Subject: robots for our bin storage grid

Hello,

We run an order warehouse where bins stand in deep columns under an aluminium rail grid. We need a self-powered robot that drives on the rails in both directions, lifts a bin out of its column and carries it to a port. We want 400 a year. Our own fitters repair them, so each wheel and each battery must come out with hand tools.

Cells measure 505 x 705 mm, with a clear opening of 455 x 655 mm. Robots pass in neighbouring rows, so robot and bin must stay within two cells, 1,010 x 705 mm. Pipes limit the height to 620 mm, and our service lift takes 160 kg. The rail edges stand 8 mm above the running surface, and nothing may touch them.

A bin measures 449 x 649 x 330 mm, weighs 4 kg and holds 30 kg. Its four corners are recessed by 20 x 20 mm over the top 90 mm. It is lifted through four slots in its rim, 34 to 40 mm long and 426 x 356 mm apart; the underside of the rim lies 25 mm below the top edge. The deepest bin needs 5.4 m of travel.

We need 2.8 m/s on the rails, 0.7 m/s2 of acceleration with a full bin, 1.4 m/s of lifting speed, and a change of direction within 1.5 s. The electrics are 24 V. A working day is 20 hours at a mean of 100 W; our charging points give 30 A in the other four. The hall is dry, with cardboard dust.

If the power fails, a bin must not drop. A stop button on the robot must halt it within 10 m.

The build cost should stay under EUR 9,000. The maker is a sheet-metal and machining shop without certified welders, and we will pay for no more than EUR 20,000 of special tooling.

Regards,
Warehouse engineering

**Design reasoning**

**Two cells of floor, 25 mm of wall**

The first question is where the bin rides. A body built round the bin would carry it between the wheels, which is steadier. But between the 655 mm opening and the 705 mm pitch there are only 25 mm a side. A wheel with its belt and bearings takes 50 mm outside its plate, so that layout fails.

I put the body over one cell and hang the gripper one cell ahead, 505 mm from the body's middle, under an overhanging deck. The machine is then 988 mm long and 700 mm wide over the wheels.

**Keeping the rear wheels down**

The full bin weighs 34 kg and hangs 319 mm ahead of the front axle. That is 34 x 0.319 = 10.8 kg m, before the gripper and the deck. Two 31 kg lead-acid batteries, centred 231 mm behind the axle, give 62 x 0.231 = 14.3 kg m.

With everything counted, I estimate 1,520 N on the front wheels and 240 N on the rear pair. The robot would tip when braking at about 1.7 m/s2, so it runs at 0.8.

A lithium pack of some 20 kg would remove 42 x 9.81 x 0.231 = 95 N m. The rear wheels have only 240 x 0.372 = 89 N m to spare, so it would need ballast as well as more money. Lead-acid wins on both counts.

The batteries stand on their feet. On end they would be 108 mm taller, and with the hoist above them the robot would pass 620 mm.

Weight also settles the plates. Side plates, bulkheads, wheel carriers and beams hold about 4.1 dm3 of metal. In steel that adds 4.1 x 5.15 = 21 kg to a 145 kg robot, beyond the lift's 160 kg. They are 6061-T6, mostly 6 mm thick.

**One motor for each direction**

Eight driven wheels could have eight motors. One motor for each direction, with belts to its four wheels, needs two motors and two bridges, which suits the cost and the repair bill.

A full robot at 0.8 m/s2 needs 179 x 0.8 x 0.064 = 9.2 N m at the wheels, plus rolling resistance. The motor gives 2.1 N m, and two belt stages of 16:56 and 24:44 teeth multiply it by 6.42. At 93% that is 12.5 N m. At 3,000 rpm the 128 mm wheels run at 3.1 m/s.

Each hub turns on two sealed 6002 bearings on a fixed axle. The outer one sees about 950 N when a front wheel carries 820 N in braking.

**Changing wheels under a full load**

Four wheels for the second direction sit on a frame of two carrier plates and two tie bars, which slides in four acetal guides. Four lifting spindles could move it, but they would have to be kept in step. I use one shaft with two 17 mm cranks and two links.

The hardest moment is with the cranks level: 1,756 N x 0.017 = 30 N m. The worm gear motor gives 35 N m, and 50 at its peak. At either end the cranks stand near dead centre; in the middle, with all eight wheels down, the worm gear motor holds them. The robot hoists in that position, because the front support then moves out from 186 to 240 mm.

**5.4 m on four bands**

Rope would need about 27 turns side by side on a 64 mm drum, and would wander along it. Steel bands of 20 x 0.15 mm wind on top of themselves and hang within 4 mm of one place. Bending them round the 64 mm core costs 190,000 x 0.15 / 64 = 445 MPa, and the load adds 32. Hard 301 spring steel yields at about 965 MPa; a 0.3 mm band would double the bending. Fatigue from daily winding isn't shown and must be worked out before release.

The four brass reels sit on two shafts. The bands hang from the outer sides, so the shafts must turn opposite ways. Two meshing gears do that, and a belt runs from each to its shaft, 6.67:1 in all.

Bin and gripper weigh 39 kg, or 383 N. At the full coil of 72.4 mm the motor pulls 2.5 x 6.67 x 0.93 / 0.0362 = 428 N. A spring brake of 3.5 N m holds 3.5 x 6.67 / 0.0362 = 645 N, 1.7 times the load. A brake of twice the torque could lift the rear wheels.

On the emptied coil the brake can pull 720 N. Each overhanging beam carries half of that, 283 mm ahead of the side plate. That is 102 N m, or some 22 MPa in a plate 77 mm high, which yields at 276.

**Finding the slots and holding on**

Four acetal pins, 448 x 650 mm over all, guide the gripper down the 455 x 655 mm opening and drop into the bin's corner recesses. At each slot a pair of stainless jaws enters 27 mm wide and spreads its toes to about 46 mm, wider than the longest slot.

On each long side a small gear motor turns an eccentric, which slides a bar that moves four jaws. Spread, the eccentric is at dead centre, so the load can't turn it back and no current is needed.

**Leads that move**

A cable to the gripper would need a drum of its own. The bands carry the current instead: the rear pair 24 V, the front pair data. Each band has about 1.4 ohm, so 1 A loses some 3 V. The reels sit on insulating sleeves, carbon brushes feed them, and the band anchors are laminate.

Leads to the sliding frame hang in free loops for its 34 mm of movement. Boards, fuse box and contactor stand behind the front wall, in the air of two fans.

**Laser, brake and three tools**

At 400 a year, castings would use up the tooling money. Plates are laser-cut, then reamed and tapped in jigs; covers are 5052 sheet, folded or flat. Dowels and screws join the structure, since the maker has no certified welders.

Special tools go where they save most work: one extrusion die for the deck rim, one for the front posts, and a mould for the tyres. Motors, belts, bearings, brake, batteries and switches are bought.

**Building it and taking it apart**

The right side plate takes the sliding frame, the shift shaft and the battery tray, and the left one closes them in. Wheel belts, boards, hoist and batteries follow, then covers, wheels, gripper and lid.

A wheel comes off with five M5 screws, once the track shift has lifted it. For the batteries the lid, the strip behind it and the rear wall come off. The leads must come off the terminals, since their screws stand higher than the rim's lower edge. Then the two straps are undone and the batteries slide out backwards.

**Check against the brief**

- Floor space: met, 988 x 700 mm. Neighbours pass with 5 mm between them, so wheels must not stand proud. Play in the rails must stay under 2.5 mm a side; the buyer must still give the track's width.
- Height: met, 538 mm to the top of the stop button and 555 mm with the body raised.
- Mass: met, 145 kg.
- Rail edges: met. Idle wheels rise 17 mm, the track sensors hang 11 mm above the running surface, and a carried bin about 32 mm. Squashed by 0.6 mm, the tyres leave the sensors 2.4 mm over the edges; they must be changed before wear takes that.
- Bin, payload and depth: met, 34 kg and 5.4 m. In the opening the gripper has at least 2.5 mm on each side.
- Travel: met, 3.1 m/s and 0.8 m/s2.
- Lifting speed: met, 1.5 m/s at the bottom, where the coil is thinnest, and 1.7 m/s at the top, at rated voltage.
- Change of direction: half a turn takes 1.0 s; starting and stopping are to be tested.
- Electrics: met, 24 V from two 12 V batteries in series.
- Working day: met with fresh batteries, 2,000 Wh out of 2,520. Such deep discharge shortens their life. Below 79% of capacity they miss the day: their cycle life must be worked out and the buyer asked about replacements.
- Charging: 83 Ah at 30 A takes 2.8 h, and the slow last part must fit into the 1.2 h left of the four; to be tested. AGM batteries commonly need longer, so the buyer must be asked for charging pauses by day.
- Power failure: missed. Brake and eccentrics hold the bin when the current goes, but the brake acts ahead of the hoist belts, so a broken belt frees two of the four bands. Before release, a second belt must run beside each hoist belt, with the gear plate set back to make room; a full bin must then stay up when one belt is cut in a test. A second pulley takes 28 mm of each shaft. Set back so far, the gear plate stands in the battery leads, and the hoist motor stands over the way by which the front strap comes out. Still to be worked out are the new run of the leads, a way out for the strap, the longer shafts and a tensioner that loads both belts alike. The model still lacks the second belts and the set-back gear plate.
- Stop: the button cuts all drives, and a braking resistor slows the robot. I estimate 8 m; to be tested. Alone, its first 19 A give 0.7 m/s2 and fade with speed: 3.1 x 3.1 / 0.7 = 14 m. The rest is unmeasured rolling drag, so a resistor of about 0.6 ohm must replace the present one of 1 ohm.
- Dust: the ball bearings are sealed. The hoist gears are open and run on dry lubricant; their wear is to be tested. The fans move dusty air past the boards; filters aren't in the model yet and must be added.
- Repairs: met for wheels and batteries. A side panel comes off only after both wheels in front of it.
- Volume and labour: laser work, folding and jigs suit 400 a year, and nothing is welded.
- Cost and tooling: not costed; quotes must settle both limits before release. Lead-acid batteries, two travel motors, flat plates and only three special tools serve them.

The rear wall is 2 mm sheet on four screws and bows under the battery pads. The straps, not the wall, hold the batteries.

design.py (build123d, millimetres) builds the pieces and their assembly, and ends with product, the parts list, where each made piece names the folder of its shop programs. Its other words: bodies: what moves as one, the first standing still; joins: how the copies of a body hold; joints: a tree, each at 0 in the pose drawn; loops: pins that close a linkage; couples: gears, screws, belts and cables; rolls: how it runs on the floor; cables: drawn only; order: each copy with the way it comes from, and how far; show: about six seconds of the product at work; along: threaded on before the wire is fixed; edge: stands at a table's edge; yearly: how many are made in a year; spec: the ratings, loads, sizes and flows of such a product; drives: what moves each axis; tools: tool points with their payload. Part 1 of 5:

FILE: design.py
"""Cantilever grid storage robot: eight wheels in two sets, a track shift, a four-band hoist and a bin gripper."""

import math
from contextlib import contextmanager
from functools import cache

from build123d import *


SIDES = (-1, 1)
CORNERS = [(a, b) for a in SIDES for b in SIDES]

# ---- Grid and bin: the wheels run in the rails of a 705 x 505 cell; the gripper takes the 649 x 449 x 330 bin
CELL_X = 505
GRIP_X = -CELL_X  # the gripper hangs one cell ahead of the body
HOIST_STROKE = 5400

# ---- Threads and standard parts
PITCH = {2.5: 0.45, 3: 0.5, 4: 0.7, 5: 0.8, 6: 1.0, 8: 1.25, 10: 1.5, 12: 1.0}  # M12 is fine
PIVOT_CLEAR = 8.2  # idler studs
CLEAR = {2.5: 2.9, 3: 3.4, 4: 4.5, 5: 5.5, 6: 6.6, 8: 9, 10: 10.5}
CAP_HEAD = {2.5: (4.5, 2), 3: (5.5, 2.5), 4: (7, 3), 5: (8.5, 4), 6: (10, 5), 8: (13, 6)}  # ISO 4762: head, key
BUTTON_HEAD = {3: (5.7, 1.65, 2), 4: (7.6, 2.2, 2.5), 5: (9.5, 2.75, 3), 6: (10.5, 3.3, 4)}  # ISO 7380: head, height, key
SUNK_HEAD = 2.24  # ISO 10642: head over thread
NUT = {4: (7, 3.2, 5), 6: (10, 5.2, 7), 8: (13, 6.8, 9.2)}  # flats, height, height with a nylon ring
THIN_NUT = {6: (10, 3.2, 0.75), 8: (13, 4, 1), 12: (18, 6, 1)}  # flats, height, fine pitch
STANDOFF_HOLE = 4.2  # self-clinching, M3
CLINCH = {3: (4.2, 6.3, 1.5), 4: (5.4, 7.9, 2), 5: (6.4, 8.7, 2), 6: (8.7, 11, 4)}  # hole, body, height
KEY = {11: (4, 2.5, 1.8), 12: (4, 2.5, 1.8), 14: (5, 3, 2.3), 15: (5, 3, 2.3), 18: (6, 3.5, 2.8)}  # DIN 6885 by shaft: width, depth in shaft, in hub
KEY_PLAY = 0.05  # keyways in hubs are D10
WHEEL_BEARING = (15, 32, 9)  # 6002
GEAR_BEARING, GEAR_SEAT = (12, 28, 8), 12.01  # 6001, on a k5 seat
UNIT_BOLTS, UNIT_W, UNIT_FOOT, UNIT_H = 53, 40, 6.5, 18.5  # flange bearing unit KFL002
INSERT_D, INSERT_COLLAR, INSERT_SCREW_AT = 24, 22, 15.3
SHAFT_D = 15
LEAD = 0.5  # lead-in chamfers
DOWEL, DOWEL_PRESS, DOWEL_SLIP = (5, 12), 4.97, 5.03  # each is pressed flush into a plate and locates the piece behind it

# ---- Wheels; heights are measured outward from the plate that carries the stub axle
WHEEL_D, WHEEL_W, RIM_D, TYRE_EDGE = 128, 20, 96, 5
AXLE_Z = WHEEL_D / 2
X_WHEEL, Y_WHEEL = 186, 240  # half wheelbases
WHEEL_FACE = 50
WHEEL_PCD, WHEEL_SCREWS, WHEEL_EYE = 52, 5, 7
RIM_GROOVE_D, RIM_GROOVE_R, RIM_GROOVE_DEPTH = 81, 6, 2
RIM_RIB_D, RIM_RIB_W = 114, 9  # the tyre is moulded round it: it keys the tyre and keeps the tread thin
RIM_POCKET_D, RIM_POCKET = 26, 4  # room for the axle's circlip
HUB_FROM, HUB_TEETH_TO, HUB_TO, HUB_D, HUB_LIP_D = 4, 22, 41, 64, 28
AXLE_SPIGOT, AXLE_FLANGE_D, AXLE_FLANGE, AXLE_SHOULDER_D, AXLE_SHOULDER, AXLE_END = 5.5, 40, 3, 20, 6, 43.5
HUB_SPACER, HUB_SPACER_D, AXLE_THREAD = 16.5, 31.8, 16
HUB_SEAT = WHEEL_BEARING[1] - 0.02  # N7: the outer rings turn with the load
CLIP_AT = AXLE_SHOULDER + 2 * WHEEL_BEARING[2] + HUB_SPACER
CLIP_GROOVE = (14.3, 1.1)  # DIN 471, 15 x 1
COVER_AT, COVER_T = 24, 2  # panels and skirts stand on standoffs over the belts

# ---- Belts HTD 5M, 15 wide
BELT_PITCH, BELT_W, BELT_BACK, BELT_LAND, BELT_TOOTH = 5, 15, 1.17, 0.57, 1.9
GROOVE_W, GROOVE_DEPTH = 3.05, 2.16
PULLEY_FACE, PULLEY_FLANGE, PULLEY_HUB = 17, 1.5, 8
PULLEY_MID = PULLEY_HUB + PULLEY_FLANGE + PULLEY_FACE / 2
MOTOR_TEETH, CROSS_TEETH, DRIVE_TEETH, HUB_TEETH, LAY_TEETH, REEL_TEETH = 16, 56, 24, 44, 18, 44
MOTOR_BELT_CENTRES = 105.1  # belt of 400
WHEEL_BELT_AT = 13
IDLER_D, IDLER_W, IDLER_STUD, HOIST_IDLER_STUD = 28, 17, 16, 22

# ---- Chassis
PLATE_T = 6
M6_DEPTH = 17  # threads in the edges of bulkheads and tie bars
SIDE_Y = 300  # outer face of the side plates
INNER_Y = SIDE_Y - PLATE_T
SIDE_FRONT, SIDE_REAR, FLOOR_Z, SIDE_TOP = -222, 228, 12, 445
BULKHEAD_X, BULKHEAD_T, BULKHEAD_Z, BULKHEAD_LOBE = 151, 15, 128, 36
BULKHEAD_MID = BULKHEAD_X + BULKHEAD_T / 2
TRAY_Z, TRAY_T, TRAY_LIP, TRAY_SIDE_X, TRAY_REAR = 168, 3, 24, 196, 226
TRAY_TOP = TRAY_Z + TRAY_T
BULKHEAD_END_SCREWS = (BULKHEAD_Z + 9, TRAY_Z - 9)
BULKHEAD_DOWEL = (BULKHEAD_Z + TRAY_Z) / 2
BULKHEAD_TOP_SCREWS = (-262, -212, 212, 262)
TRAY_SIDE_SCREWS = [(x, TRAY_Z + 16) for x in (-120, 10, 130)]
TRAY_LIP_SCREWS = [(y, TRAY_Z + 16) for y in (-250, 0, 250)]
TRAY_CABLE_HOLES = LEFT_HOLE, RIGHT_HOLE, REAR_HOLE = [(-108, -208), (-108, 208), (118, -222)]
GROMMET_HOLE, GROMMET_BORE, TRAY_CLIP = 35, 28, (-43, 20)
PAN_X, PAN_T, PAN_LIP = 150, 2, 24
PAN_SCREWS = [(x, FLOOR_Z + 15) for x in (-120, 0, 90)]
SIDE_WINDOWS = [(48, 300, 260, 150), (62, 108, 120, 80)]  # middle, size

# ---- Travel drives
MOTOR_D, MOTOR_L, ENCODER_D, ENCODER_L, MOTOR_PILOT, MOTOR_PCD, MOTOR_SHAFT, MOTOR_SHAFT_L = 80, 155, 56, 25, 40, 65, 12, 34
HOIST_MOTOR_L, MOTOR_SOCKET_IN = 185, 20
MOTOR_PULLEY_AT, MOTOR_KEY_AT = 6, 22
MOTOR_BELT_AT = MOTOR_PULLEY_AT + PULLEY_MID
BRACKET_T, BRACKET_W, BRACKET_AXIS, BRACKET_TOP, BRACKET_FOOT, BRACKET_SLOT_AT, BRACKET_SLOTS = 4, 84, 55, 38, 54, 42, 36
X_SHAFT, X_IDLER, X_MOTOR_FACE = (-80, 135), (-40, 97), -228  # (x, z), (x, z), y
X_MOTOR_Z = TRAY_Z - BRACKET_AXIS
X_MOTOR = (X_SHAFT[0] + math.sqrt(MOTOR_BELT_CENTRES**2 - (X_SHAFT[1] - X_MOTOR_Z) ** 2), X_MOTOR_Z)
CARRIER_X, CARRIER_Y, CARRIER_TOP = 200, 288.7, 135  # outer face, half width
INNER_X = CARRIER_X - PLATE_T
TIE_Y, TIE_W, TIE_T, TIE_Z, TIE_SCREWS = 180, 60, 12, 39, 36
Y_SHAFT, Y_IDLER, Y_MOTOR_FACE = (75, 95), (110, 64), 114  # (y, z), (y, z), x
Y_MOTOR_Z = TIE_Z + TIE_T / 2 + BRACKET_AXIS
Y_MOTOR = (Y_SHAFT[0] + math.sqrt(MOTOR_BELT_CENTRES**2 - (Y_SHAFT[1] - Y_MOTOR_Z) ** 2), Y_MOTOR_Z)
SHAFT_EYE = 24  # where a shaft passes a plate
SHAFT_PAST = 22  # cross shafts end so far outside their plates

# ---- Track shift
SHIFT_Z, SHIFT_D, CRANK_R, CRANK_T, CRANK_BOSS, CRANK_EYE, PIN_D, PIN_L = 100, 18, 17, 12, 18, 11, 10, 22
PIN_SEAT = PIN_D - 0.03  # press fit of the crank pin
SHIFT_BUSH = (18, 24, 18, 30, 3)  # bore, outside, length, flange, its thickness
CRANK_X = BULKHEAD_X + BULKHEAD_T + SHIFT_BUSH[4] + 0.2
LINK_T, LINK_W, LINK_BUSH = 8, 24, (10, 12, 10, 18, 1)
SHAFT_END = CRANK_X + CRANK_T
LINK_X = SHAFT_END + LINK_BUSH[2] - LINK_BUSH[4] + 0.2  # the links' outer face
LINK_PIN_THREAD, LINK_PIN_HEAD, LINK_PIN_RELIEF, LINK_PIN_NOSE = 12, (18, 4), (10.5, 1.5), 2  # head: flats, height
LINK_PIN_SHOULDER = LINK_X + LINK_BUSH[4] + 0.5 - CARRIER_X  # from the carrier's outer face
LINK_FOOT = (-CRANK_R / 2, 44)  # (y, z): half a crank aside, so that the frame rises as far as it falls
LINK_L = math.dist((-CRANK_R, SHIFT_Z), LINK_FOOT)
WORM_BOX, WORM_T, WORM_OFFSET, WORM_MOTOR_D, WORM_MOTOR_END, WORM_SCREWS = 84, 60, 35, 58, 180, 54
GUIDE_T, GUIDE_H, GUIDE_IN, GUIDE_OUT, GUIDE_PLAY, GUIDE_END_PLAY, GUIDE_EYE = 10, 90, 28, 8, 0.3, 0.5, 26
GUIDE_SCREWS, GUIDE_DOWELS = ([(INNER_X - 18, AXLE_Z + s * dz) for s in SIDES] for dz in (22, 36))

# ---- Skin of the body
PANEL_FRONT, PANEL_REAR, PANEL_Z, PANEL_TOP, PANEL_RETURN = -225, 230, 50, 405, 36
RETURN_AT_WHEEL = 20  # narrower beside the rear Y wheel
PANEL_STEP = (106, 41)  # the lower edge steps down before the rear wheel
WHEEL_NOTCH = 40  # panels keep so far from the axles
PANEL_SCREWS = [(-X_WHEEL, 117), (X_WHEEL, 117), (-136, 58), (136, 58)]  # behind the wheels, which the track shift lifts for a change
PANEL_STUDS, PANEL_STUD, PANEL_DROP = [(x, 404) for x in (-180, 0, 180)], (5, 2.5), 7  # the upper edge slides under their heads, so rim and lid stay on
SILL_FRONT, SILL_REAR, SILL_Z, SILL_TOP, SILL_DEPTH = -146, 104, 17, 49, 22
SILL_SCREWS = [(SILL_FRONT + 10, 40), (SILL_REAR - 10, 40)]
SKIRT_Y, SKIRT_Z, SKIRT_TOP, SKIRT_DEPTH, SKIRT_EYE = 292, 16, 149, 22, 69
SKIRT_SCREWS = [(s * y, z) for s in (-1, 1) for y, z in ((Y_WHEEL, 117), (Y_WHEEL - 52, AXLE_Z))]
POST, POST_WALL, POST_FRONT, POST_TOP, POST_FIN, POST_FIN_T, POST_BARE = 20, 2.5, -246, 410, 30, 4, 100
POST_SCREWS = [(POST_FRONT + POST + 18, (FLOOR_Z + POST_TOP) / 2 + dz) for dz in (-72, 0, 72)]
REAR_POST_Z, REAR_POST_TOP = 175, 408
REAR_POST_MID = (REAR_POST_Z + REAR_POST_TOP) / 2
REAR_POST_SCREWS = [(SIDE_REAR - POST / 2, REAR_POST_MID + dz) for dz in (-70, 70)]
WALL_X, WALL_Y, WALL_TOP, WALL_DEPTH = -241, 285, 424, 22  # inner face of the front wall
WALL_TOP_SCREWS = [(y, 417) for y in (-130, 130)]
FAN, FAN_T, FAN_HOLES, FAN_AT = 60, 25, 50, [(-222, 262), (222, 262)]
GRILLE_IN, GRILLE_OUT, GRILLE_SPOKES = 11, 28, 4
REAR_WALL_Y, REAR_WALL_Z, REAR_WALL_TOP, REAR_SCREW_IN = 288.5, 152, 410, 3
REAR_WALL_SCREWS = [(s * (INNER_Y - POST / 2 - REAR_SCREW_IN), REAR_POST_MID + dz) for s in (-1, 1) for dz in (-92, 92)]
CONSOLE_AT, CONSOLE, CONSOLE_WINDOW = (-25, 358), (190, 52), (156, 32)  # the control panel lies on the rear wall, over a window
CONSOLE_SCREWS = [(CONSOLE_AT[0] + a * (CONSOLE[0] / 2 - 7), CONSOLE_AT[1] + b * (CONSOLE[1] / 2 - 7)) for a, b in CORNERS]
LAMP, SERVICE_SOCKET, *TOGGLES = [(y, CONSOLE_AT[1]) for y in (-85, -40, 5, 35)]
CONSOLE_X, OUTLET_IN = SIDE_REAR + COVER_T, 9  # its inner face; the leads leave the controls sideways so far behind it
CHARGE_Z, CHARGE_W, CHARGE_H, CHARGE_T, CHARGE_PINS, CHARGE_SCREWS = 48, 76, 32, 16, 24, 62
CHARGE_POCKET, CHARGE_PIN_D, CHARGE_PIN_L, CHARGE_STUD, CHARGE_WINDOW = (48, 22, 11), 10, 9, 20, (48, 28)
CHARGE_CORNER, CHARGE_POCKET_CORNER, CHARGE_SLOT = 6, 5, (1.5, 1.5)  # a screwdriver in the slot holds the pin against its nuts
CHARGE_EYE, CHARGE_EYE_D, CHARGE_EYE_BORE = (-76, CHARGE_Z + 3.5), 22, 16  # leads the charge cables through the carrier
SENSOR = (32, 14, 20)  # long, high, deep
SENSOR_SCREWS = 22
X_SENSOR, Y_SENSOR = (126, 18), (-120, 18)

# ---- Deck
DECK_FRONT, DECK_REAR, DECK_Y, DECK_Z, DECK_TOP = -738, 238, 338, 398, 495
DECK_MID = (DECK_FRONT + DECK_REAR) / 2
BEVEL_H, BEVEL_IN, BORDER, LID_T, LID_GAP = 32, 10, 34, 3, 0.8
RIBS, RIB_PITCH, RIB_GROOVE, RIB_DEPTH, RIB_FIRST = 11, 5, 2, 1, 8
RIM_WALL, RIM_WEB_AT, RIM_WEB, RIM_WEB_Z, RIM_LEDGE, RIM_LEDGE_T, LID_SCREW_AT, RIM_SCREW_Z = 3, 32, 5, 455, 48, 4, 41, 474
BEAM_Z, BEAM_TOP = POST_TOP, DECK_TOP - LID_T - RIM_LEDGE_T
BEAM_FRONT, BEAM_REAR = DECK_FRONT + RIM_WEB_AT, DECK_REAR - RIM_WEB_AT
BEAM_SCREWS = [(x, 428) for x in (-205, -165, -40, 80, 175)]
BEAM_DOWELS, BEAM_SLOT = [(x, BEAM_SCREWS[0][1]) for x in (-185, 130)], 8  # the front dowel places the beam; the rear one levels it, in a slot
SIDE_RIM_SCREWS, END_RIM_SCREWS = (-340, -170, 170, 340), (-170, 0, 170)
SIDE_LID_SCREWS, END_LID_SCREWS = (-425, -370, -130, 130, 370, 425), (-110, 110)
LID_SEAM = 150  # a narrow strip lies behind the lid
CROSS_T, CROSS_Z, CROSS_TOP, CROSS_SCREWS = 8, 410, 486, (421, 443)
CROSS_DOWEL = sum(CROSS_SCREWS) / 2
STOP_AT, STOP_HOLE = (-145, 208), 22.3  # 22 mm panel hole of IEC 60947-5-1
ANTENNA_Y, ANTENNA_IN, ANTENNA_H, ANTENNA_HOLE = 145, 20, 22, 6.5

# ---- Hoist
REEL_Z, REEL_Y, REEL_X = 450, 246.5, 158  # REEL_X: to each side of the gripper's middle
REEL_CORE, REEL_D, REEL_GAP, REEL_CHEEK, REEL_HUB_D, REEL_HUB, REEL_BORE, REEL_RECESS = 64, 80, 21, 2, 44, 20, 32, (46, 18)
REEL_HALF = REEL_GAP / 2 + REEL_CHEEK
REEL_SCREW_AT, BRUSH_AT = REEL_HALF + 15.5, REEL_HALF + 8
REEL_FLAT, REEL_FLAT_W = REEL_CORE / 2 - 3, 13  # the band's punched tongue is screwed down on it, under the first turn
SLEEVE_D, SLEEVE_COLLAR_D, SLEEVE_COLLAR, BUSH_D = 26, 36, 10, REEL_BORE - 0.04
BAND_W, BAND_T, BAND_L, BAND_HOLE = 20, 0.15, 6000, 4.2
COIL_D = round(math.sqrt(REEL_CORE**2 + 4 * BAND_T * BAND_L / math.pi), 1)
BAND_Y = REEL_Y + COIL_D / 2
GEAR_T, GEAR_GAP = 10, 50  # both plates of the gear assembly, and the room between
GEAR_FRONT = WALL_X + GEAR_T
GEAR_REAR = GEAR_FRONT + GEAR_GAP
GEAR_PLATE_Y, GEAR_PLATE_Z, GEAR_PLAY = 160, 400, 0.2
MODULE, GEAR_TEETH, PINION_TEETH, BACKLASH = 1.25, 60, 22, 0.1
GEAR_W, GEAR_HUB_D, GEAR_HUB, PINION_W, PINION_HUB_D, PINION_HUB, LAY_D = 12, 30, 7, 14, 22, 8, 14
LAY_Y, PINION_CENTRES = MODULE * GEAR_TEETH / 2, MODULE * (GEAR_TEETH + PINION_TEETH) / 2
HOIST_MOTOR = (-LAY_Y - PINION_CENTRES, REEL_Z)
BRAKE_DROP = 6  # keeps the brake under the lid
BRAKE_AT = (LAY_Y + math.sqrt(PINION_CENTRES**2 - BRAKE_DROP**2), REEL_Z - BRAKE_DROP)
BRAKE_D, BRAKE_L, BRAKE_PCD, BRAKE_BORE, BRAKE_KEY_AT, BRAKE_STUB = 87, 42.3, 72, 11, 15, 27
BRAKE_GROOVE, BRAKE_CLIPS = (10.5, 1.1), (4.9, 24.1)  # DIN 471, 11 x 1, on both sides of the brake's hub
GEAR_SEATS = [(-LAY_Y, REEL_Z), (LAY_Y, REEL_Z), BRAKE_AT]
PILLARS, PILLAR_D, PILLAR_SPIGOT, PILLAR_THREAD = [(-146, REEL_Z - 8), (146, REEL_Z - 8), (0, 420)], 14, (10, 5), 13
JOURNAL = GEAR_BEARING[2]
LAY_X = GEAR_FRONT - JOURNAL  # where lay shafts and brake pinion begin
LAY_PULLEY_AT, LAY_GEAR_AT, TEETH_AT = JOURNAL + 0.5, 37, 43
LAY_KEYS = (LAY_PULLEY_AT + 14, LAY_GEAR_AT + 9.5)
REEL_KEY_AT = 24  # from the middle of the band
REEL_SHAFT_FROM, REEL_SHAFT_TO = BEAM_FRONT + 2, GEAR_FRONT + 30
HOIST_PULLEY_X = LAY_X + LAY_PULLEY_AT
HOIST_BELT_AT = HOIST_PULLEY_X + PULLEY_MID - GEAR_FRONT
HOIST_IDLER = (179, 473)  # on the upper span of a belt of 580, where a spanner reaches it; the lower span must clear the brake's pinion
REEL_KEYS = [GRIP_X + s * (REEL_X - REEL_KEY_AT) for s in (-1, 1)]
BRUSH_X = {e: GRIP_X + e * (REEL_X - BRUSH_AT) for e in SIDES}  # the front bands carry the gripper's data, the rear ones its supply
BRUSH_SCREWS = (431, 442)
CABLE_EYES, CABLE_EYE_D = [(-288, 470), (288, 470)], 14  # for the leads of brushes and top switches
CLIPS = (GRIP_X - 20, GRIP_X + 105, GRIP_X + 205)  # hold those leads off the reels
TOP_SWITCH = (GRIP_X, BEAM_Z + SENSOR[1] / 2)  # flush with the beam, which the buffers meet: 4 over the parked frame

# ---- Gripper; x is measured from its middle
FRAME_X, FRAME_Y, FRAME_Z, FRAME_TOP, FRAME_T, BOTTOM_T = 224, 320, 372, 406, 2.5, 1.5
FRAME_IN, BOTTOM_IN = FRAME_TOP - FRAME_T, FRAME_Z + BOTTOM_T
GUIDE_PIN, GUIDE_PIN_D, GUIDE_TIP_Z, GUIDE_TAPER, CORNER_GAP = (215, 316), 18, 293, 26, 20  # 448 x 650 over the pins, in an opening of 455 x 655
CORNER_T, CORNER_REACH, CORNER_SCREWS, GUIDE_THREAD = 5, 46, [(-12, -40), (-40, -12)], 20  # from the guide pin
GUIDE_SEAT, GUIDE_STUD = FRAME_IN - CORNER_T, CORNER_T + FRAME_T + GUIDE_THREAD
GUIDE_TIP = 1.5
TOP_GUIDE_H, TOP_GUIDE_TAPER, TOP_GUIDE_TIP = 36, 14, 3.5
FEELER, FEELER_L = (187, 308), 15
RAIL_FACE, RAIL_T, RAIL_L = 211, 10, 440  # the rows of jaws stand 426 apart
RAIL_TOP_SCREWS, RAIL_BOTTOM_SCREWS = (-213, -150, -40, 40, 150, 213), (-120, 120)
PIVOT_Z = (FRAME_IN + BOTTOM_IN) / 2
HOOK_Y, JAW_APART, JAW_T, JAW_ARM, JAW_L, PIVOT_D, JAW_PIN = 178, 8, 4, 11, 57.5, 5, 3
JAW_ROOT, JAW_NECK, JAW_TOE, TOE_H = 13.5, 6, 13.5, 5  # half widths of a shut pair; spread, the shanks span 33 and the toes 46, for slots of 34 to 40
JAW_BEVEL, JAW_BEVEL_ANGLE = 1.2, 20  # leads the tip into the bin's slot
BAR_T, BAR_WAIST, BAR_PLAY, THROW = 1.5, 16, 0.1, 2
BAR_HALF = HOOK_Y + 2 * JAW_APART + 2
HOOK_SENSOR, HOOK_SENSOR_SCREWS = (18, 10, 7), 12  # one at each end of the bar: open and locked
HOOK_SENSOR_AT = BAR_HALF + THROW / 2 + 0.5 + HOOK_SENSOR[1] / 2
JAW_PIN_SEAT = JAW_PIN - 0.03  # press fit
GRIP_MOTOR_D, GRIP_MOTOR_L, GRIP_BOSS, GRIP_PCD, GRIP_SHAFT = 22, 66, 12, 17, 4
ECCENTRIC_D, ECCENTRIC_FROM, ECCENTRIC_TO, ECCENTRIC_PIN, ECCENTRIC_SCREW_AT = 12, 2.5, 13.8, 6, 7.5  # it runs in the rail's bore
ANCHOR, ANCHOR_SCREWS, ANCHOR_FEET, CLAMP_T = (38, 10, 14), 10, 27, 5  # the clamp's screws pass through the band
BUFFERS = [(x, y) for x in (-80, 80) for y in (-SIDE_Y - PLATE_T / 2, SIDE_Y + PLATE_T / 2)]
FRAME_STANDOFFS = [(0, -255), (0, 255)]
FEED_HOLES, FEED_HOLE, FEED_BORE = [(a * (REEL_X - 45), b * 262) for a, b in CORNERS], 10, 7

# ---- Batteries and electrics
BATTERY, BATTERY_X, BATTERY_Y, TERMINAL_H, TERMINAL_X, TERMINAL_Y = (330, 172, 215), 45, 87, 7, 130, 60
BATTERY_PAD, FRONT_PAD_T, REAR_PAD_T = (120, 16), 15, 19  # the rear wall squeezes them by 1
BATTERY_LUG, CHARGE_LUG, LUG_AXIS = (8, 2, 26, 5), (6, 1, 20, 3.5), 3.3  # stud, thickness, length, radius of the barrel; its height
BATTERY_TOP = TRAY_TOP + BATTERY[2]
STRAP_X, STRAP_Y, STRAP_W, STRAP_T, STRAP_ROD = (-35, 125), 180, 30, 5, 240
BOARD_PLATE_X, BOARD_PLATE_Z, BOARD_PLATE_TOP, BOARD_PLATE_LIP, BOARD_PLATE_FOOT = -137, 175, 372, 26, 180
BOARD_PLATE_SIDE_Z = 205
BOARD_PLATE_SCREWS = [(BOARD_PLATE_X + 17, z) for z in (225, 352)]
BOARD_T, BOARD_LIFT, BOARD_HOLE, BOARD_INSET = 1.6, 10, 3.2, 5
POWER_BOARD, POWER_AT = (240, 130), (-150, 285)
CPU_BOARD, CPU_AT = (130, 96), (205, 262)
GRIP_BOARD, GRIP_BOARD_LIFT = (96, 64), 5.5
POWER_SOCKETS = {"supply": (-108, -8), "resistor": (-99, 22), "X": (-66, -52), "Y": (-20, -52), "shift": (26, -52), "hoist": (72, -52),
                 "control": (-62, 55), "brake": (36, 56), "gripper": (54, 56), "fan 1": (72, 56), "fan 2": (90, 56)}
CPU_SOCKETS = {"X": (-45, -41), "Y": (-27, -41), "shift": (-9, -41), "track 1": (9, -41), "track 2": (27, -41), "track 3": (45, -41),
               "track 4": (58, -22), "supply": (58, 22), "control": (22, 40), "hoist": (-20, 41), "radio": (-42, 41),
               "top 1": (-58, 22), "top 2": (-58, 4), "panel": (-58, -18), "contactor": (58, -10), "gripper": (-4, 41)}
GRIP_SOCKETS = {"plus": (8, -26), "minus": (8, 26), "data A": (-8, -26), "data B": (-8, 26), "motor 1": (-42, 0), "motor 2": (42, 0),
                **{f"{name} {k}": (a * x, -b * y) for name, x, y in (("feeler", 26, 26), ("hook", 42, 15)) for k, (a, b) in enumerate(CORNERS, 1)}}
FUSE_BOX, FUSE_AT = (96, 60, 44), (55, 325)
CONTACTOR, CONTACTOR_AT = (56, 44, 52), (45, 235)
RADIO, RADIO_AT = (64, 36, 14), (215, 345)
RESISTOR, RESISTOR_AT = (66, 44, 26), (60, 245)  # this and the next stand on the tray, beside the batteries
CHARGE_DIODE, CHARGE_DIODE_AT = (44, 30, 36), (40, -217)
EAR = 8  # screw ears stand so far outside these five

X, Y, Z = Vector(1, 0, 0), Vector(0, 1, 0), Vector(0, 0, 1)
UP, DOWN = (Align.CENTER, Align.CENTER, Align.MIN), (Align.CENTER, Align.CENTER, Align.MAX)


# ---- Features that many pieces share
def face_at(origin, out, across=None):
    """A face to work on: its z points out of the metal."""
    return Plane(origin, x_dir=across or (Y if abs(Vector(out).X) > 0.5 else X), z_dir=out)


def ring_of(d, count, start=0, centre=(0, 0)):
    turns = [math.radians(start + 360 * k / count) for k in range(count)]
    return [(centre[0] + d / 2 * math.cos(t), centre[1] + d / 2 * math.sin(t)) for t in turns]


def pair(centre, apart, upright=False):
    return ring_of(apart, 2, 90 * upright, centre)


def board_holes(size, centre=(0, 0)):
    columns = (-1, 0, 1) if size[0] > 150 else SIDES
    return [(centre[0] + a * (size[0] / 2 - BOARD_INSET), centre[1] + b * (size[1] / 2 - BOARD_INSET)) for a in columns for b in SIDES]


def circles(points, d):
    with Locations(*points):
        Circle(d / 2, mode=Mode.SUBTRACT)


def box_between(x0, x1, y0, y1, radius=0, mode=Mode.ADD):
    with Locations(((x0 + x1) / 2, (y0 + y1) / 2)):
        if radius:
            RectangleRounded(abs(x1 - x0), abs(y1 - y0), radius, mode=mode)
        else:
            Rectangle(abs(x1 - x0), abs(y1 - y0), mode=mode)


def bore(face, points, d, depth):
    with Locations(face), Locations(*points):
        Cylinder(d / 2, depth, align=DOWN, mode=Mode.SUBTRACT)


def blind(face, points, d, depth):
    """A drilled hole with the drill's point."""
    bore(face, points, d, depth)
    with Locations(face.offset(-depth)), Locations(*points):
        Cone(0, d / 2, d / 2 / math.tan(math.radians(59)), align=DOWN, mode=Mode.SUBTRACT)


def tap(face, points, size, depth):
    """A blind thread, drilled three pitches deeper."""
    blind(face, points, round(size - PITCH[size], 2), depth + 3 * PITCH[size])
    bore(face, points, size, depth)


def dowel_seat(face):
    """A reamed blind hole for the half of a dowel that stands out of its plate."""
    blind(face, [(0, 0)], round(DOWEL_SLIP, 1) - 0.2, DOWEL[1] / 2 + 1.5)
    bore(face, [(0, 0)], DOWEL_SLIP, DOWEL[1] / 2 + 1)


def countersink(face, points, d, top):
    with Locations(face), Locations(*points):
        Cone(d / 2, top / 2, (top - d) / 2, align=DOWN, mode=Mode.SUBTRACT)


def outline_about_z(points):
    """Half a section of a round piece, as (radius, height)."""
    with BuildSketch(Plane.XZ) as half:
        Polygon(*points, align=None)
    return half.sketch


def turned(points):
    revolve(outline_about_z(points), Axis.Z)


def flange(start, end, height, t):
    """A wall folded up from a sheet that lies on z = 0, radius t inside. Its outer face stands on the line start to end, with the sheet to the left."""
    a, b = Vector(*start), Vector(*end)
    along = (b - a).normalized()
    with BuildSketch(Plane(b, x_dir=along.cross(Z), z_dir=-along)) as section:
        with Locations((-2 * t, 2 * t)):
            Circle(2 * t)
            Circle(t, mode=Mode.SUBTRACT)
        box_between(-2 * t, 0, 0, 2 * t, mode=Mode.INTERSECT)
        box_between(-t, 0, 2 * t, height)
    extrude(section.sketch, amount=(b - a).length, dir=-along)


def keyway_in_hub(shaft, length, start=0):
    width, _, depth = KEY[shaft]
    with Locations((0, 0, start)):
        Box(shaft / 2 + depth, width + KEY_PLAY, length, align=(Align.MIN, Align.CENTER, Align.MIN), mode=Mode.SUBTRACT)


def keyways(shaft, middles, length):
    """Sunk keyways on the +x side of a shaft along z."""
    width, depth, _ = KEY[shaft]
    with BuildSketch(Plane.YZ.offset(shaft / 2 - depth)) as slots:
        with Locations(*[(0, z) for z in middles]):
            SlotOverall(length, width, rotation=90)
    extrude(slots.sketch, amount=depth + 1, mode=Mode.SUBTRACT)


def set_screw_hole(size, height, outer):
    """Tapped from +y down to the bore."""
    bore(face_at((0, outer + 1, height), Y), [(0, 0)], size, outer + 1)


def pitch_radius(teeth):
    return teeth * BELT_PITCH / (2 * math.pi)


def pulley_section(teeth):
    outer = pitch_radius(teeth) - BELT_LAND
    with BuildSketch() as section:
        Circle(outer)
        with PolarLocations(outer, teeth):
            SlotOverall(2 * GROOVE_DEPTH, GROOVE_W, mode=Mode.SUBTRACT)
    return section.sketch


def gear_section(teeth):
    """Involute teeth of 20 degrees, one of them on +x."""
    pitch, pressure = MODULE * teeth / 2, math.radians(20)
    base, tip, root = pitch * math.cos(pressure), pitch + MODULE, pitch - 1.25 * MODULE
    involute = lambda r: math.tan(a := math.acos(min(base / r, 1))) - a
    half = lambda r: (math.pi * MODULE / 2 - BACKLASH) / (2 * pitch) + involute(pitch) - involute(r)
    spot = lambda r, turn: (r * math.cos(turn), r * math.sin(turn))
    radii, step = (root, (root + tip) / 2 + 0.2, tip), 2 * math.pi / teeth
    with BuildSketch() as section:
        with BuildLine():
            for turn in (k * step for k in range(teeth)):
                ThreePointArc(*[spot(r, turn - half(r)) for r in radii])
                Line(spot(tip, turn - half(tip)), spot(tip, turn + half(tip)))
                ThreePointArc(*[spot(r, turn + half(r)) for r in radii[::-1]])
                Line(spot(root, turn + half(root)), spot(root, turn + step - half(root)))
        make_face()
    return section.sketch


def meshing(turn, teeth, toward, other):
    """The angle at which a gear of `other` teeth stands, if it lies toward `toward` of one that stands at `turn`."""
    return toward + 180 + (toward - turn) * teeth / other + 180 / other


class Belt:
    """The pitch line of a toothed belt round wheels (x, y, radius) in anticlockwise order; an idler on its back has a negative radius. The first wheel stands at `turn`."""

    def __init__(self, wheels, turn):
        self.wheels, self.turn = wheels, math.radians(turn)
        gaps = [(b[0] - a[0], b[1] - a[1], a[2] - b[2]) for a, b in zip(wheels, wheels[1:] + wheels[:1])]
        self.ways = [math.atan2(dy, dx) + math.asin(dr / math.hypot(dx, dy)) for dx, dy, dr in gaps]
        self.runs = [math.sqrt(dx**2 + dy**2 - dr**2) for dx, dy, dr in gaps]
        self.arcs = [abs(w[2]) * ((self.ways[k] - self.ways[k - 1]) * math.copysign(1, w[2]) % math.tau) for k, w in enumerate(wheels)]
        self.starts = [sum(self.arcs[:k] + self.runs[:k]) for k in range(len(wheels))]
        self.length = sum(self.arcs + self.runs)
        self.teeth = round(self.length / BELT_PITCH)
        self.step = self.length / self.teeth
        self.first = wheels[0][2] * (self.turn + math.pi / 2 - self.ways[-1]) % BELT_PITCH

    def point(self, s, out):
        s %= self.length
        k = max(i for i, start in enumerate(self.starts) if start <= s)
        (x, y, r), s = self.wheels[k], s - self.starts[k]
        way, run = self.ways[k - 1] + min(s, self.arcs[k]) / r, max(s - self.arcs[k], 0)
        return x + (r + out) * math.sin(way) + run * math.cos(way), y - (r + out) * math.cos(way) + run * math.sin(way)

    def groove(self, k):
        """The angle at which wheel k stands, so that its grooves take the teeth."""
        s = self.first + self.step * round((self.starts[k] + self.arcs[k] / 2 - self.first) / self.step)
        return math.degrees(self.ways[k - 1] + (s - self.starts[k]) / self.wheels[k][2]) - 90


def toward(a, b):
    return math.degrees(math.atan2(b[1] - a[1], b[0] - a[0]))


IDLER_R = -(IDLER_D / 2 + BELT_BACK)
MOTOR_BELT = Belt([(0, 0, pitch_radius(CROSS_TEETH)), (MOTOR_BELT_CENTRES, 0, pitch_radius(MOTOR_TEETH))], 0)
X_BELT = Belt([(*X_SHAFT, pitch_radius(DRIVE_TEETH)), *[(s * X_WHEEL, AXLE_Z, pitch_radius(HUB_TEETH)) for s in SIDES], (*X_IDLER, IDLER_R)], toward(X_SHAFT, X_MOTOR))
Y_BELT = Belt([(*Y_SHAFT, pitch_radius(DRIVE_TEETH)), *[(s * Y_WHEEL, AXLE_Z, pitch_radius(HUB_TEETH)) for s in SIDES], (*Y_IDLER, IDLER_R)], toward(Y_SHAFT, Y_MOTOR))
LAY_TURN = 1.75 * 360 / GEAR_TEETH  # both gears mesh as copies, half a turn apart, and both pulleys take a belt and its mirror image
HOIST_BELT = Belt([(LAY_Y, 0, pitch_radius(LAY_TEETH)), (REEL_Y, 0, pitch_radius(REEL_TEETH)), (HOIST_IDLER[0], HOIST_IDLER[1] - REEL_Z, IDLER_R)], 180 + 180 / LAY_TEETH)
SIDE_DOWELS = [(s * x, z) for s in SIDES for x, z in [(BULKHEAD_MID, BULKHEAD_DOWEL), *GUIDE_DOWELS]]


# ---- Chassis
def make_side_plate():
    with BuildPart() as plate:
        with BuildSketch() as outline:
            box_between(SIDE_FRONT, SIDE_REAR, FLOOR_Z, REAR_POST_TOP)
            box_between(SIDE_FRONT, BEAM_REAR - CROSS_T - 6, FLOOR_Z, SIDE_TOP)
            fillet(outline.vertices(), 5)
            for x, z, long, high in SIDE_WINDOWS:
                box_between(x - long / 2, x + long / 2, z - high / 2, z + high / 2, 20, Mode.SUBTRACT)
            circles([(s * X_WHEEL, AXLE_Z) for s in SIDES], WHEEL_BEARING[0])
            circles([X_SHAFT], SHAFT_EYE)
            circles([X_IDLER], PIVOT_CLEAR)
            circles([(s * BULKHEAD_MID, z) for s in SIDES for z in BULKHEAD_END_SCREWS] + REAR_POST_SCREWS, CLEAR[6])
            circles(pair(X_SHAFT, UNIT_BOLTS) + POST_SCREWS + BEAM_SCREWS, 6)
            circles([(s * x, z) for s in SIDES for x, z in GUIDE_SCREWS] + TRAY_SIDE_SCREWS + BOARD_PLATE_SCREWS, 5)
            circles(PAN_SCREWS, CLEAR[5])
            circles(SIDE_DOWELS, DOWEL_PRESS)
            circles(BEAM_DOWELS[:1], DOWEL_SLIP)
            with Locations(BEAM_DOWELS[1]):
                SlotOverall(BEAM_SLOT, DOWEL_SLIP, mode=Mode.SUBTRACT)
            circles(PANEL_STUDS + PANEL_SCREWS + SILL_SCREWS, 4)
            circles(pair(X_SENSOR, SENSOR_SCREWS), 3)
        extrude(amount=PLATE_T)
    return plate.part


def bulkhead_outline(half):
    with BuildSketch() as outline:
        box_between(-half, half, BULKHEAD_Z, TRAY_Z)
        box_between(-BULKHEAD_LOBE, BULKHEAD_LOBE, SHIFT_Z - BULKHEAD_LOBE, TRAY_Z)
        fillet(outline.vertices().filter_by(lambda v: abs(v.X) < half - 1 and v.Y < TRAY_Z - 1), 8)
        circles([(0, SHIFT_Z)], SHIFT_BUSH[1])
        circles([(a * WORM_SCREWS / 2, SHIFT_Z + b * WORM_SCREWS / 2) for a, b in CORNERS], CLEAR[6])
    return outline.sketch


def make_bulkhead():
    with BuildPart() as bulkhead:
        extrude(bulkhead_outline(INNER_Y), amount=BULKHEAD_T)
        for s in SIDES:
            dowel_seat(face_at((s * INNER_Y, BULKHEAD_DOWEL, BULKHEAD_T / 2), s * X))
            for z in BULKHEAD_END_SCREWS:
                tap(face_at((s * INNER_Y, z, BULKHEAD_T / 2), s * X), [(0, 0)], 6, M6_DEPTH)
        tap(face_at((0, TRAY_Z, BULKHEAD_T / 2), Y), [(y, 0) for y in BULKHEAD_TOP_SCREWS], 6, M6_DEPTH)
    return bulkhead.part


def make_base_pan():
    with BuildPart() as pan:
        with BuildSketch():
            Rectangle(2 * PAN_X, 2 * (INNER_Y - 2 * PAN_T))
        extrude(amount=PAN_T)
        for s in SIDES:
            flange((s * PAN_X, s * INNER_Y), (-s * PAN_X, s * INNER_Y), PAN_LIP, PAN_T)
        bore(Plane.XZ.offset(INNER_Y), [(x, z - FLOOR_Z) for x, z in PAN_SCREWS], CLINCH[5][0], 2 * INNER_Y)
    return pan.part


X_BRACKET_SCREWS = pair((X_MOTOR[0], X_MOTOR_FACE - BRACKET_SLOT_AT), BRACKET_SLOTS)
STRAP_RODS = [(x, s * STRAP_Y) for x in STRAP_X for s in SIDES]
TRAY_BOX_SCREWS = pair(RESISTOR_AT, RESISTOR[0] + 2 * EAR) + pair(CHARGE_DIODE_AT, CHARGE_DIODE[0] + 2 * EAR)


def make_battery_tray():
    bend, front, rear = 2 * TRAY_T, WALL_Y - 7, BOARD_PLATE_FOOT
    with BuildPart() as tray:
        with BuildSketch():
            Rectangle(2 * TRAY_SIDE_X, 2 * (INNER_Y - bend))
            box_between(WALL_X + bend, 0, -front, front)
            box_between(0, TRAY_REAR, -rear, rear)  # no lip: the batteries slide out through the rear
            box_between(X_SHAFT[0] - 40, X_SHAFT[0] + 42, X_MOTOR_FACE - 38, X_MOTOR_FACE - 3, 5, Mode.SUBTRACT)  # the large pulley stands through
            circles(TRAY_CABLE_HOLES, GROMMET_HOLE)
            circles(pair((X_SHAFT[0], 0), 2 * (INNER_Y - INSERT_SCREW_AT), upright=True), 7)  # a key reaches the bearing units' set screws
            circles([(s * BULKHEAD_MID, y) for s in SIDES for y in BULKHEAD_TOP_SCREWS], CLEAR[6])
            circles(X_BRACKET_SCREWS + STRAP_RODS, CLINCH[6][0])
            circles(TRAY_BOX_SCREWS, CLINCH[4][0])
        extrude(amount=TRAY_T)
        for s in SIDES:
            flange((s * TRAY_SIDE_X, s * INNER_Y), (-s * TRAY_SIDE_X, s * INNER_Y), TRAY_LIP, TRAY_T)
        flange((WALL_X, front), (WALL_X, -front), TRAY_LIP, TRAY_T)
        bore(Plane.XZ.offset(INNER_Y), [(x, z - TRAY_Z) for x, z in TRAY_SIDE_SCREWS], CLEAR[5], 2 * INNER_Y)
        bore(Plane.YZ.offset(WALL_X + TRAY_T), [(y, z - TRAY_Z) for y, z in TRAY_LIP_SCREWS], CLINCH[4][0], TRAY_T)
    return tray.part


def make_battery_strap():
    with BuildPart() as strap:
        with BuildSketch():
            RectangleRounded(STRAP_W, 2 * STRAP_Y + STRAP_W, 6)
            circles(pair((0, 0), 2 * STRAP_Y, upright=True), CLEAR[6])
        extrude(amount=STRAP_T)
    return strap.part


BOXES = [(FUSE_AT, FUSE_BOX), (CONTACTOR_AT, CONTACTOR), (RADIO_AT, RADIO)]
BOX_SCREWS = [spot for at, size in BOXES for spot in pair(at, size[0] + 2 * EAR)]
BOARD_SCREWS = board_holes(POWER_BOARD, POWER_AT) + board_holes(CPU_BOARD, CPU_AT)


def make_board_plate():
    with BuildPart() as plate:
        with BuildSketch():
            box_between(-INNER_Y + 2 * COVER_T, INNER_Y - 2 * COVER_T, BOARD_PLATE_SIDE_Z, BOARD_PLATE_TOP)
            box_between(-BOARD_PLATE_FOOT, BOARD_PLATE_FOOT, BOARD_PLATE_Z, BOARD_PLATE_TOP, 5)  # the batteries' front stop; cables pass beside it
            circles(BOARD_SCREWS, STANDOFF_HOLE)
            circles(BOX_SCREWS, CLINCH[4][0])
        extrude(amount=COVER_T)
        flange((INNER_Y, BOARD_PLATE_SIDE_Z), (INNER_Y, BOARD_PLATE_TOP), BOARD_PLATE_LIP, COVER_T)
        flange((-INNER_Y, BOARD_PLATE_TOP), (-INNER_Y, BOARD_PLATE_SIDE_Z), BOARD_PLATE_LIP, COVER_T)
        bore(Plane.YZ.offset(INNER_Y), [(z, x - BOARD_PLATE_X) for x, z in BOARD_PLATE_SCREWS], CLEAR[5], 2 * INNER_Y)
    return plate.part


def post_section():
    """A square tube with a fin that lies on the side plate; y = 0 is that plate's face."""
    front, rear, inner = POST_FRONT, POST_FRONT + POST, PLATE_T
    outer = inner + POST
    outside = [(front, inner + 1), (front + 1, inner), (rear - POST_FIN_T, inner), (rear - POST_FIN_T, 0), (rear + POST_FIN, 0), (rear + POST_FIN, POST_FIN_T),
               (rear, POST_FIN_T), (rear, outer), (front + 2, outer), (front, outer - 2)]
    inside = [(front + POST_WALL, inner + POST_WALL), (rear - POST_WALL, inner + POST_WALL), (rear - POST_WALL, outer - POST_WALL), (front + POST_WALL, outer - POST_WALL)]
    return outside, inside


POST_L, POST_MID = POST_TOP - FLOOR_Z, (POST_TOP + FLOOR_Z) / 2


def make_front_post():
    outside, inside = post_section()
    with BuildPart() as post:
        with BuildSketch():
            Polygon(*outside, align=None)
            Polygon(*inside, align=None, mode=Mode.SUBTRACT)
        extrude(amount=POST_L / 2, both=True)
        with Locations(*[(POST_FRONT + POST, PLATE_T / 2, s * (POST_L - POST_BARE) / 2) for s in SIDES]):  # the fin is cut back from the wheels
            Box(4 * POST, PLATE_T, POST_BARE, mode=Mode.SUBTRACT)
        bore(Plane.XZ, [(x, z - POST_MID) for x, z in POST_SCREWS], CLEAR[6], POST_FIN_T)
    return post.part


def make_rear_post():
    with BuildPart() as post:
        Box(POST, POST, REAR_POST_TOP - REAR_POST_Z)
        bore(Plane.XZ.offset(POST / 2), [(0, z - REAR_POST_MID) for _, z in REAR_POST_SCREWS], 6, POST)
        tap(Plane.YZ.offset(POST / 2), [(-REAR_SCREW_IN, z - REAR_POST_MID) for _, z in REAR_WALL_SCREWS[:2]], 4, 9)
    return post.part


# ---- Wheels and travel drives
def axle_profile():
    seat, shoulder, groove = WHEEL_BEARING[0] / 2 - 0.005, AXLE_SHOULDER_D / 2, CLIP_GROOVE[0] / 2
    return [(0, -AXLE_SPIGOT), (seat - LEAD, -AXLE_SPIGOT), (seat, LEAD - AXLE_SPIGOT), (seat, 0), (AXLE_FLANGE_D / 2, 0), (AXLE_FLANGE_D / 2, AXLE_FLANGE - LEAD),
            (AXLE_FLANGE_D / 2 - LEAD, AXLE_FLANGE), (shoulder, AXLE_FLANGE), (shoulder, AXLE_SHOULDER), (seat, AXLE_SHOULDER), (seat, CLIP_AT), (groove, CLIP_AT),
            (groove, CLIP_AT + CLIP_GROOVE[1]), (seat, CLIP_AT + CLIP_GROOVE[1]), (seat, AXLE_END - LEAD), (seat - LEAD, AXLE_END), (0, AXLE_END)]


def make_stub_axle():
    with BuildPart() as axle:
        turned(axle_profile())
        tap(face_at((0, 0, -AXLE_SPIGOT), -Z), [(0, 0)], 8, AXLE_THREAD)
    return axle.part


def make_wheel_hub():
    seat = HUB_SEAT / 2
    with BuildPart() as hub:
        with BuildSketch(Plane.XY.offset(HUB_FROM)):
            add(pulley_section(HUB_TEETH))
        extrude(amount=HUB_TEETH_TO - HUB_FROM)
        turned([(0, HUB_TEETH_TO), (HUB_D / 2, HUB_TEETH_TO), (HUB_D / 2, HUB_TO - LEAD), (HUB_D / 2 - LEAD, HUB_TO), (0, HUB_TO)])
        top = Plane.XY.offset(HUB_TO)
        bore(top, [(0, 0)], HUB_LIP_D, HUB_TO)
        bore(top, [(0, 0)], 2 * seat, HUB_TO - AXLE_SHOULDER)
        countersink(top, [(0, 0)], 2 * seat, 2 * (seat + LEAD))
        tap(top, ring_of(WHEEL_PCD, WHEEL_SCREWS), 5, 13)
    return hub.part


def make_hub_spacer():
    with BuildPart() as spacer:
        Cylinder(HUB_SPACER_D / 2, HUB_SPACER, align=UP)
        Hole(HUB_LIP_D / 2)
    return spacer.part


RIM_FROM = WHEEL_FACE - WHEEL_W
RIB_FROM, RIB_TO = (RIM_FROM + (WHEEL_W + s * RIM_RIB_W) / 2 for s in SIDES)


def rim_profile():
    r, pilot = RIM_D / 2, HUB_D / 2 + 0.05
    return [(WHEEL_EYE / 2, WHEEL_FACE), (WHEEL_EYE / 2, HUB_TO + RIM_POCKET), (RIM_POCKET_D / 2, HUB_TO + RIM_POCKET), (RIM_POCKET_D / 2, HUB_TO), (pilot, HUB_TO),
            (pilot, RIM_FROM + LEAD), (pilot + LEAD, RIM_FROM), (r, RIM_FROM), (r, RIB_FROM), (RIM_RIB_D / 2, RIB_FROM), (RIM_RIB_D / 2, RIB_TO), (r, RIB_TO), (r, WHEEL_FACE)]


def make_wheel_rim():
    with BuildPart() as rim:
        turned(rim_profile())
        with Locations((0, 0, WHEEL_FACE + RIM_GROOVE_R - RIM_GROOVE_DEPTH)):
            Torus(RIM_GROOVE_D / 2, RIM_GROOVE_R, mode=Mode.SUBTRACT)
        face, screws = Plane.XY.offset(WHEEL_FACE), ring_of(WHEEL_PCD, WHEEL_SCREWS)
        bore(face, screws, CLEAR[5], WHEEL_FACE - HUB_TO)
        countersink(face, screws, CLEAR[5], SUNK_HEAD * 5)
    return rim.part


def make_tyre():
    with BuildPart() as tyre:
        with BuildSketch(Plane.XZ) as section:
            box_between(RIM_D / 2, WHEEL_D / 2, RIM_FROM, WHEEL_FACE)
            fillet(section.vertices().group_by(Axis.X)[-1], TYRE_EDGE)
            box_between(0, RIM_RIB_D / 2, RIB_FROM, RIB_TO, mode=Mode.SUBTRACT)
        revolve(axis=Axis.Z)
    return tyre.part


def make_motor_bracket():
    """The upright lies on z = 0, where the motor's face bears; the foot is at -y."""
    with BuildPart() as bracket:
        with BuildSketch() as upright:
            box_between(-BRACKET_W / 2, BRACKET_W / 2, 2 * BRACKET_T - BRACKET_AXIS, BRACKET_TOP)
            fillet(upright.vertices().group_by(Axis.Y)[-1], 14)
            circles([(0, 0)], MOTOR_PILOT + 0.3)
            circles(ring_of(MOTOR_PCD, 4, 45), CLEAR[5])
        extrude(amount=BRACKET_T)
        flange((-BRACKET_W / 2, -BRACKET_AXIS), (BRACKET_W / 2, -BRACKET_AXIS), BRACKET_FOOT, BRACKET_T)
        with BuildSketch(Plane.XZ.offset(BRACKET_AXIS)):
            with Locations(*pair((0, BRACKET_SLOT_AT), BRACKET_SLOTS)):
                SlotCenterToCenter(8, CLEAR[6])  # tensions the belt
        extrude(amount=-BRACKET_T, mode=Mode.SUBTRACT)
    return bracket.part


def keyed_bar(d, start, end, keys):
    """Bright bar along z with sunk keyways: keys maps a length to the middles."""
    with BuildPart() as bar:
        with Locations((0, 0, start)):
            Cylinder(d / 2, end - start, align=UP)
        chamfer(bar.edges().filter_by(GeomType.CIRCLE), LEAD)
        for length, middles in keys.items():
            keyways(d, middles, length)
    return bar.part


def drive_keys(face):
    return [s * (face + WHEEL_BELT_AT - 1) for s in SIDES]


PULLEY_KEY_AT = MOTOR_PULLEY_AT + 14
X_SHAFT_BAR = (SHAFT_D, -SIDE_Y - SHAFT_PAST, SIDE_Y + SHAFT_PAST, {16: [*drive_keys(SIDE_Y), X_MOTOR_FACE - PULLEY_KEY_AT]})
Y_SHAFT_BAR = (SHAFT_D, -CARRIER_X - SHAFT_PAST, CARRIER_X + SHAFT_PAST, {16: [*drive_keys(CARRIER_X), Y_MOTOR_FACE + PULLEY_KEY_AT]})
SHIFT_SHAFT_BAR = (SHIFT_D, -SHAFT_END, SHAFT_END, {32: [WORM_T / 2 - BULKHEAD_X], 2 * CRANK_T + KEY[SHIFT_D][0]: [-SHAFT_END, SHAFT_END]})
REEL_SHAFT_BAR = (SHAFT_D, REEL_SHAFT_FROM, REEL_SHAFT_TO, {25: REEL_KEYS, 16: [HOIST_PULLEY_X + 14]})


def make_x_shaft():
    return keyed_bar(*X_SHAFT_BAR)


def make_y_shaft():
    return keyed_bar(*Y_SHAFT_BAR)


# ---- Track shift
TIE_END_SCREWS = [spot for s in SIDES for spot in pair((s * TIE_Y, TIE_Z), TIE_SCREWS)]
TIE_DOWELS = [(s * TIE_Y, TIE_Z) for s in SIDES]

CARRIER_WINDOW = (-105, 95, 90, 44)  # the sensor leads pass here


def make_wheel_carrier():
    with BuildPart() as carrier:
        with BuildSketch():
            box_between(-CARRIER_Y, CARRIER_Y, FLOOR_Z, CARRIER_TOP, 4)
            y, z, long, high = CARRIER_WINDOW
            box_between(y - long / 2, y + long / 2, z - high / 2, z + high / 2, 15, Mode.SUBTRACT)
            circles([(s * Y_WHEEL, AXLE_Z) for s in SIDES], WHEEL_BEARING[0])
            circles([Y_SHAFT], SHAFT_EYE)
            circles([Y_IDLER], PIVOT_CLEAR)
            circles([LINK_FOOT], LINK_PIN_THREAD)
            circles(TIE_DOWELS, DOWEL_PRESS)
            circles([CHARGE_EYE], CHARGE_EYE_D)
            circles(TIE_END_SCREWS, CLEAR[6])
            circles(pair(Y_SHAFT, UNIT_BOLTS, upright=True), 6)
            circles(SKIRT_SCREWS, 4)
            circles(pair(Y_SENSOR, SENSOR_SCREWS), 3)
        extrude(amount=PLATE_T)
    return carrier.part


def make_tie_bar():
    with BuildPart() as bar:
        Box(2 * INNER_X, TIE_W, TIE_T)
        for s in SIDES:
            tap(face_at((s * INNER_X, 0, 0), s * X), pair((0, 0), TIE_SCREWS), 6, M6_DEPTH)
            dowel_seat(face_at((s * INNER_X, 0, 0), s * X))
        bore(Plane.XY.offset(TIE_T / 2), pair((Y_MOTOR_FACE + BRACKET_SLOT_AT, 0), TIE_SCREWS, upright=True), 6, TIE_T)
    return bar.part


GUIDE_FLOOR = INNER_Y - CARRIER_Y - GUIDE_END_PLAY
GUIDE_HOLES, GUIDE_DOWEL_HOLES = ([(x - INNER_X, z - AXLE_Z) for x, z in spots] for spots in (GUIDE_SCREWS, GUIDE_DOWELS))
GUIDE_EYE_AT = (X_WHEEL - INNER_X, 0)


def make_carrier_guide():
    with BuildPart() as guide:
        with BuildSketch():
            box_between(-GUIDE_IN, PLATE_T + GUIDE_OUT, -GUIDE_H / 2, GUIDE_H / 2, 3)
            circles(GUIDE_HOLES, CLEAR[5])
            circles(GUIDE_DOWEL_HOLES, DOWEL_SLIP)
            circles([GUIDE_EYE_AT], GUIDE_EYE)  # room for the axle's screw
        extrude(amount=GUIDE_T)
        with Locations((PLATE_T / 2, 0, GUIDE_FLOOR)):
            Box(PLATE_T + 2 * GUIDE_PLAY, GUIDE_H, GUIDE_T, align=UP, mode=Mode.SUBTRACT)
    return guide.part


def make_shift_shaft():
    return keyed_bar(*SHIFT_SHAFT_BAR)


def make_crank():
    lean = math.asin((CRANK_BOSS - CRANK_EYE) / CRANK_R)
    touch = lambda x, r, s: (x - r * math.sin(lean), s * r * math.cos(lean))
    with BuildPart() as crank:
        with BuildSketch():
            Circle(CRANK_BOSS)
            with Locations((-CRANK_R, 0)):
                Circle(CRANK_EYE)
            Polygon(touch(0, CRANK_BOSS, 1), touch(-CRANK_R, CRANK_EYE, 1), touch(-CRANK_R, CRANK_EYE, -1), touch(0, CRANK_BOSS, -1), align=None)
            circles([(0, 0)], SHIFT_D)
            circles([(-CRANK_R, 0)], PIN_SEAT)
        extrude(amount=CRANK_T)
        keyway_in_hub(SHIFT_D, CRANK_T)
        bore(face_at((CRANK_BOSS, 0, CRANK_T / 2), X), [(0, 0)], 4, CRANK_BOSS)
    return crank.part


def make_shift_link():
    with BuildPart() as link:
        with BuildSketch():
            with Locations((LINK_L / 2, 0)):
                SlotCenterToCenter(LINK_L, LINK_W)
            circles([(0, 0), (LINK_L, 0)], LINK_BUSH[1])
        extrude(amount=LINK_T)
    return link.part


def link_pin_profile():
    r, thread, relief, tip = PIN_D / 2 - 0.015, LINK_PIN_THREAD / 2, LINK_PIN_RELIEF[0] / 2, SHAFT_END - CARRIER_X - LINK_PIN_NOSE
    return [(0, tip), (r - LINK_PIN_NOSE, tip), (r, tip + LINK_PIN_NOSE), (r, LINK_PIN_SHOULDER), (thread - LEAD, LINK_PIN_SHOULDER), (thread, LINK_PIN_SHOULDER + LEAD),
            (thread, -LINK_PIN_RELIEF[1]), (relief, -LINK_PIN_RELIEF[1]), (relief, 0), (0, 0)]


def make_link_pin():  # screwed in from outside the carrier; its nose finds the link's eye
    with BuildPart() as pin:
        turned(link_pin_profile())
        hexagon(LINK_PIN_HEAD[0], 0, LINK_PIN_HEAD[1])
    return pin.part


# ---- Skin of the body; the outer face of each sheet lies on z = 0
def side_panel(hand):
    """hand: 1 on the +y side, -1 on the other."""
    notch_x, notch_z, bend = X_WHEEL - WHEEL_NOTCH, AXLE_Z + WHEEL_NOTCH, PANEL_REAR - 2 * COVER_T
    step_x, step_z = PANEL_STEP
    with BuildPart() as panel:
        with BuildSketch() as outline:
            Polygon((PANEL_FRONT, notch_z), (-notch_x, notch_z), (-notch_x, PANEL_Z), (step_x, PANEL_Z), (step_x, step_z), (notch_x, step_z), (notch_x, notch_z),
                    (bend, notch_z), (bend, PANEL_TOP), (PANEL_FRONT, PANEL_TOP), align=None)
            fillet(outline.vertices().filter_by(lambda v: abs(abs(v.X) - notch_x) + abs(v.Y - notch_z) < 1), 30)
            circles(PANEL_SCREWS, CLEAR[4])
            with Locations(*[(x, z + PANEL_DROP / 2) for x, z in PANEL_STUDS]):
                SlotCenterToCenter(PANEL_DROP, PANEL_STUD[0] + 0.6, rotation=90, mode=Mode.SUBTRACT)
        extrude(amount=COVER_T)
        flange((PANEL_REAR, notch_z), (PANEL_REAR, PANEL_TOP), PANEL_RETURN, COVER_T)
        with Locations((PANEL_REAR, notch_z, RETURN_AT_WHEEL)):
            Box(4 * COVER_T, 2 * (REAR_WALL_Z - notch_z), PANEL_RETURN, align=UP, mode=Mode.SUBTRACT)
        if hand < 0:
            mirror(about=Plane.YZ, mode=Mode.REPLACE)
    return panel.part


def make_left_panel():
    return side_panel(-1)


def make_right_panel():
    return side_panel(1)


SILL_MID, SILL_HALF = (SILL_FRONT + SILL_REAR) / 2, (SILL_REAR - SILL_FRONT) / 2


def make_sill():
    with BuildPart() as sill:
        with BuildSketch():
            box_between(-SILL_HALF, SILL_HALF, SILL_Z + 2 * COVER_T, SILL_TOP)
            circles([(x - SILL_MID, z) for x, z in SILL_SCREWS], CLEAR[4])
        extrude(amount=COVER_T)
        flange((-SILL_HALF, SILL_Z), (SILL_HALF, SILL_Z), SILL_DEPTH, COVER_T)
    return sill.part
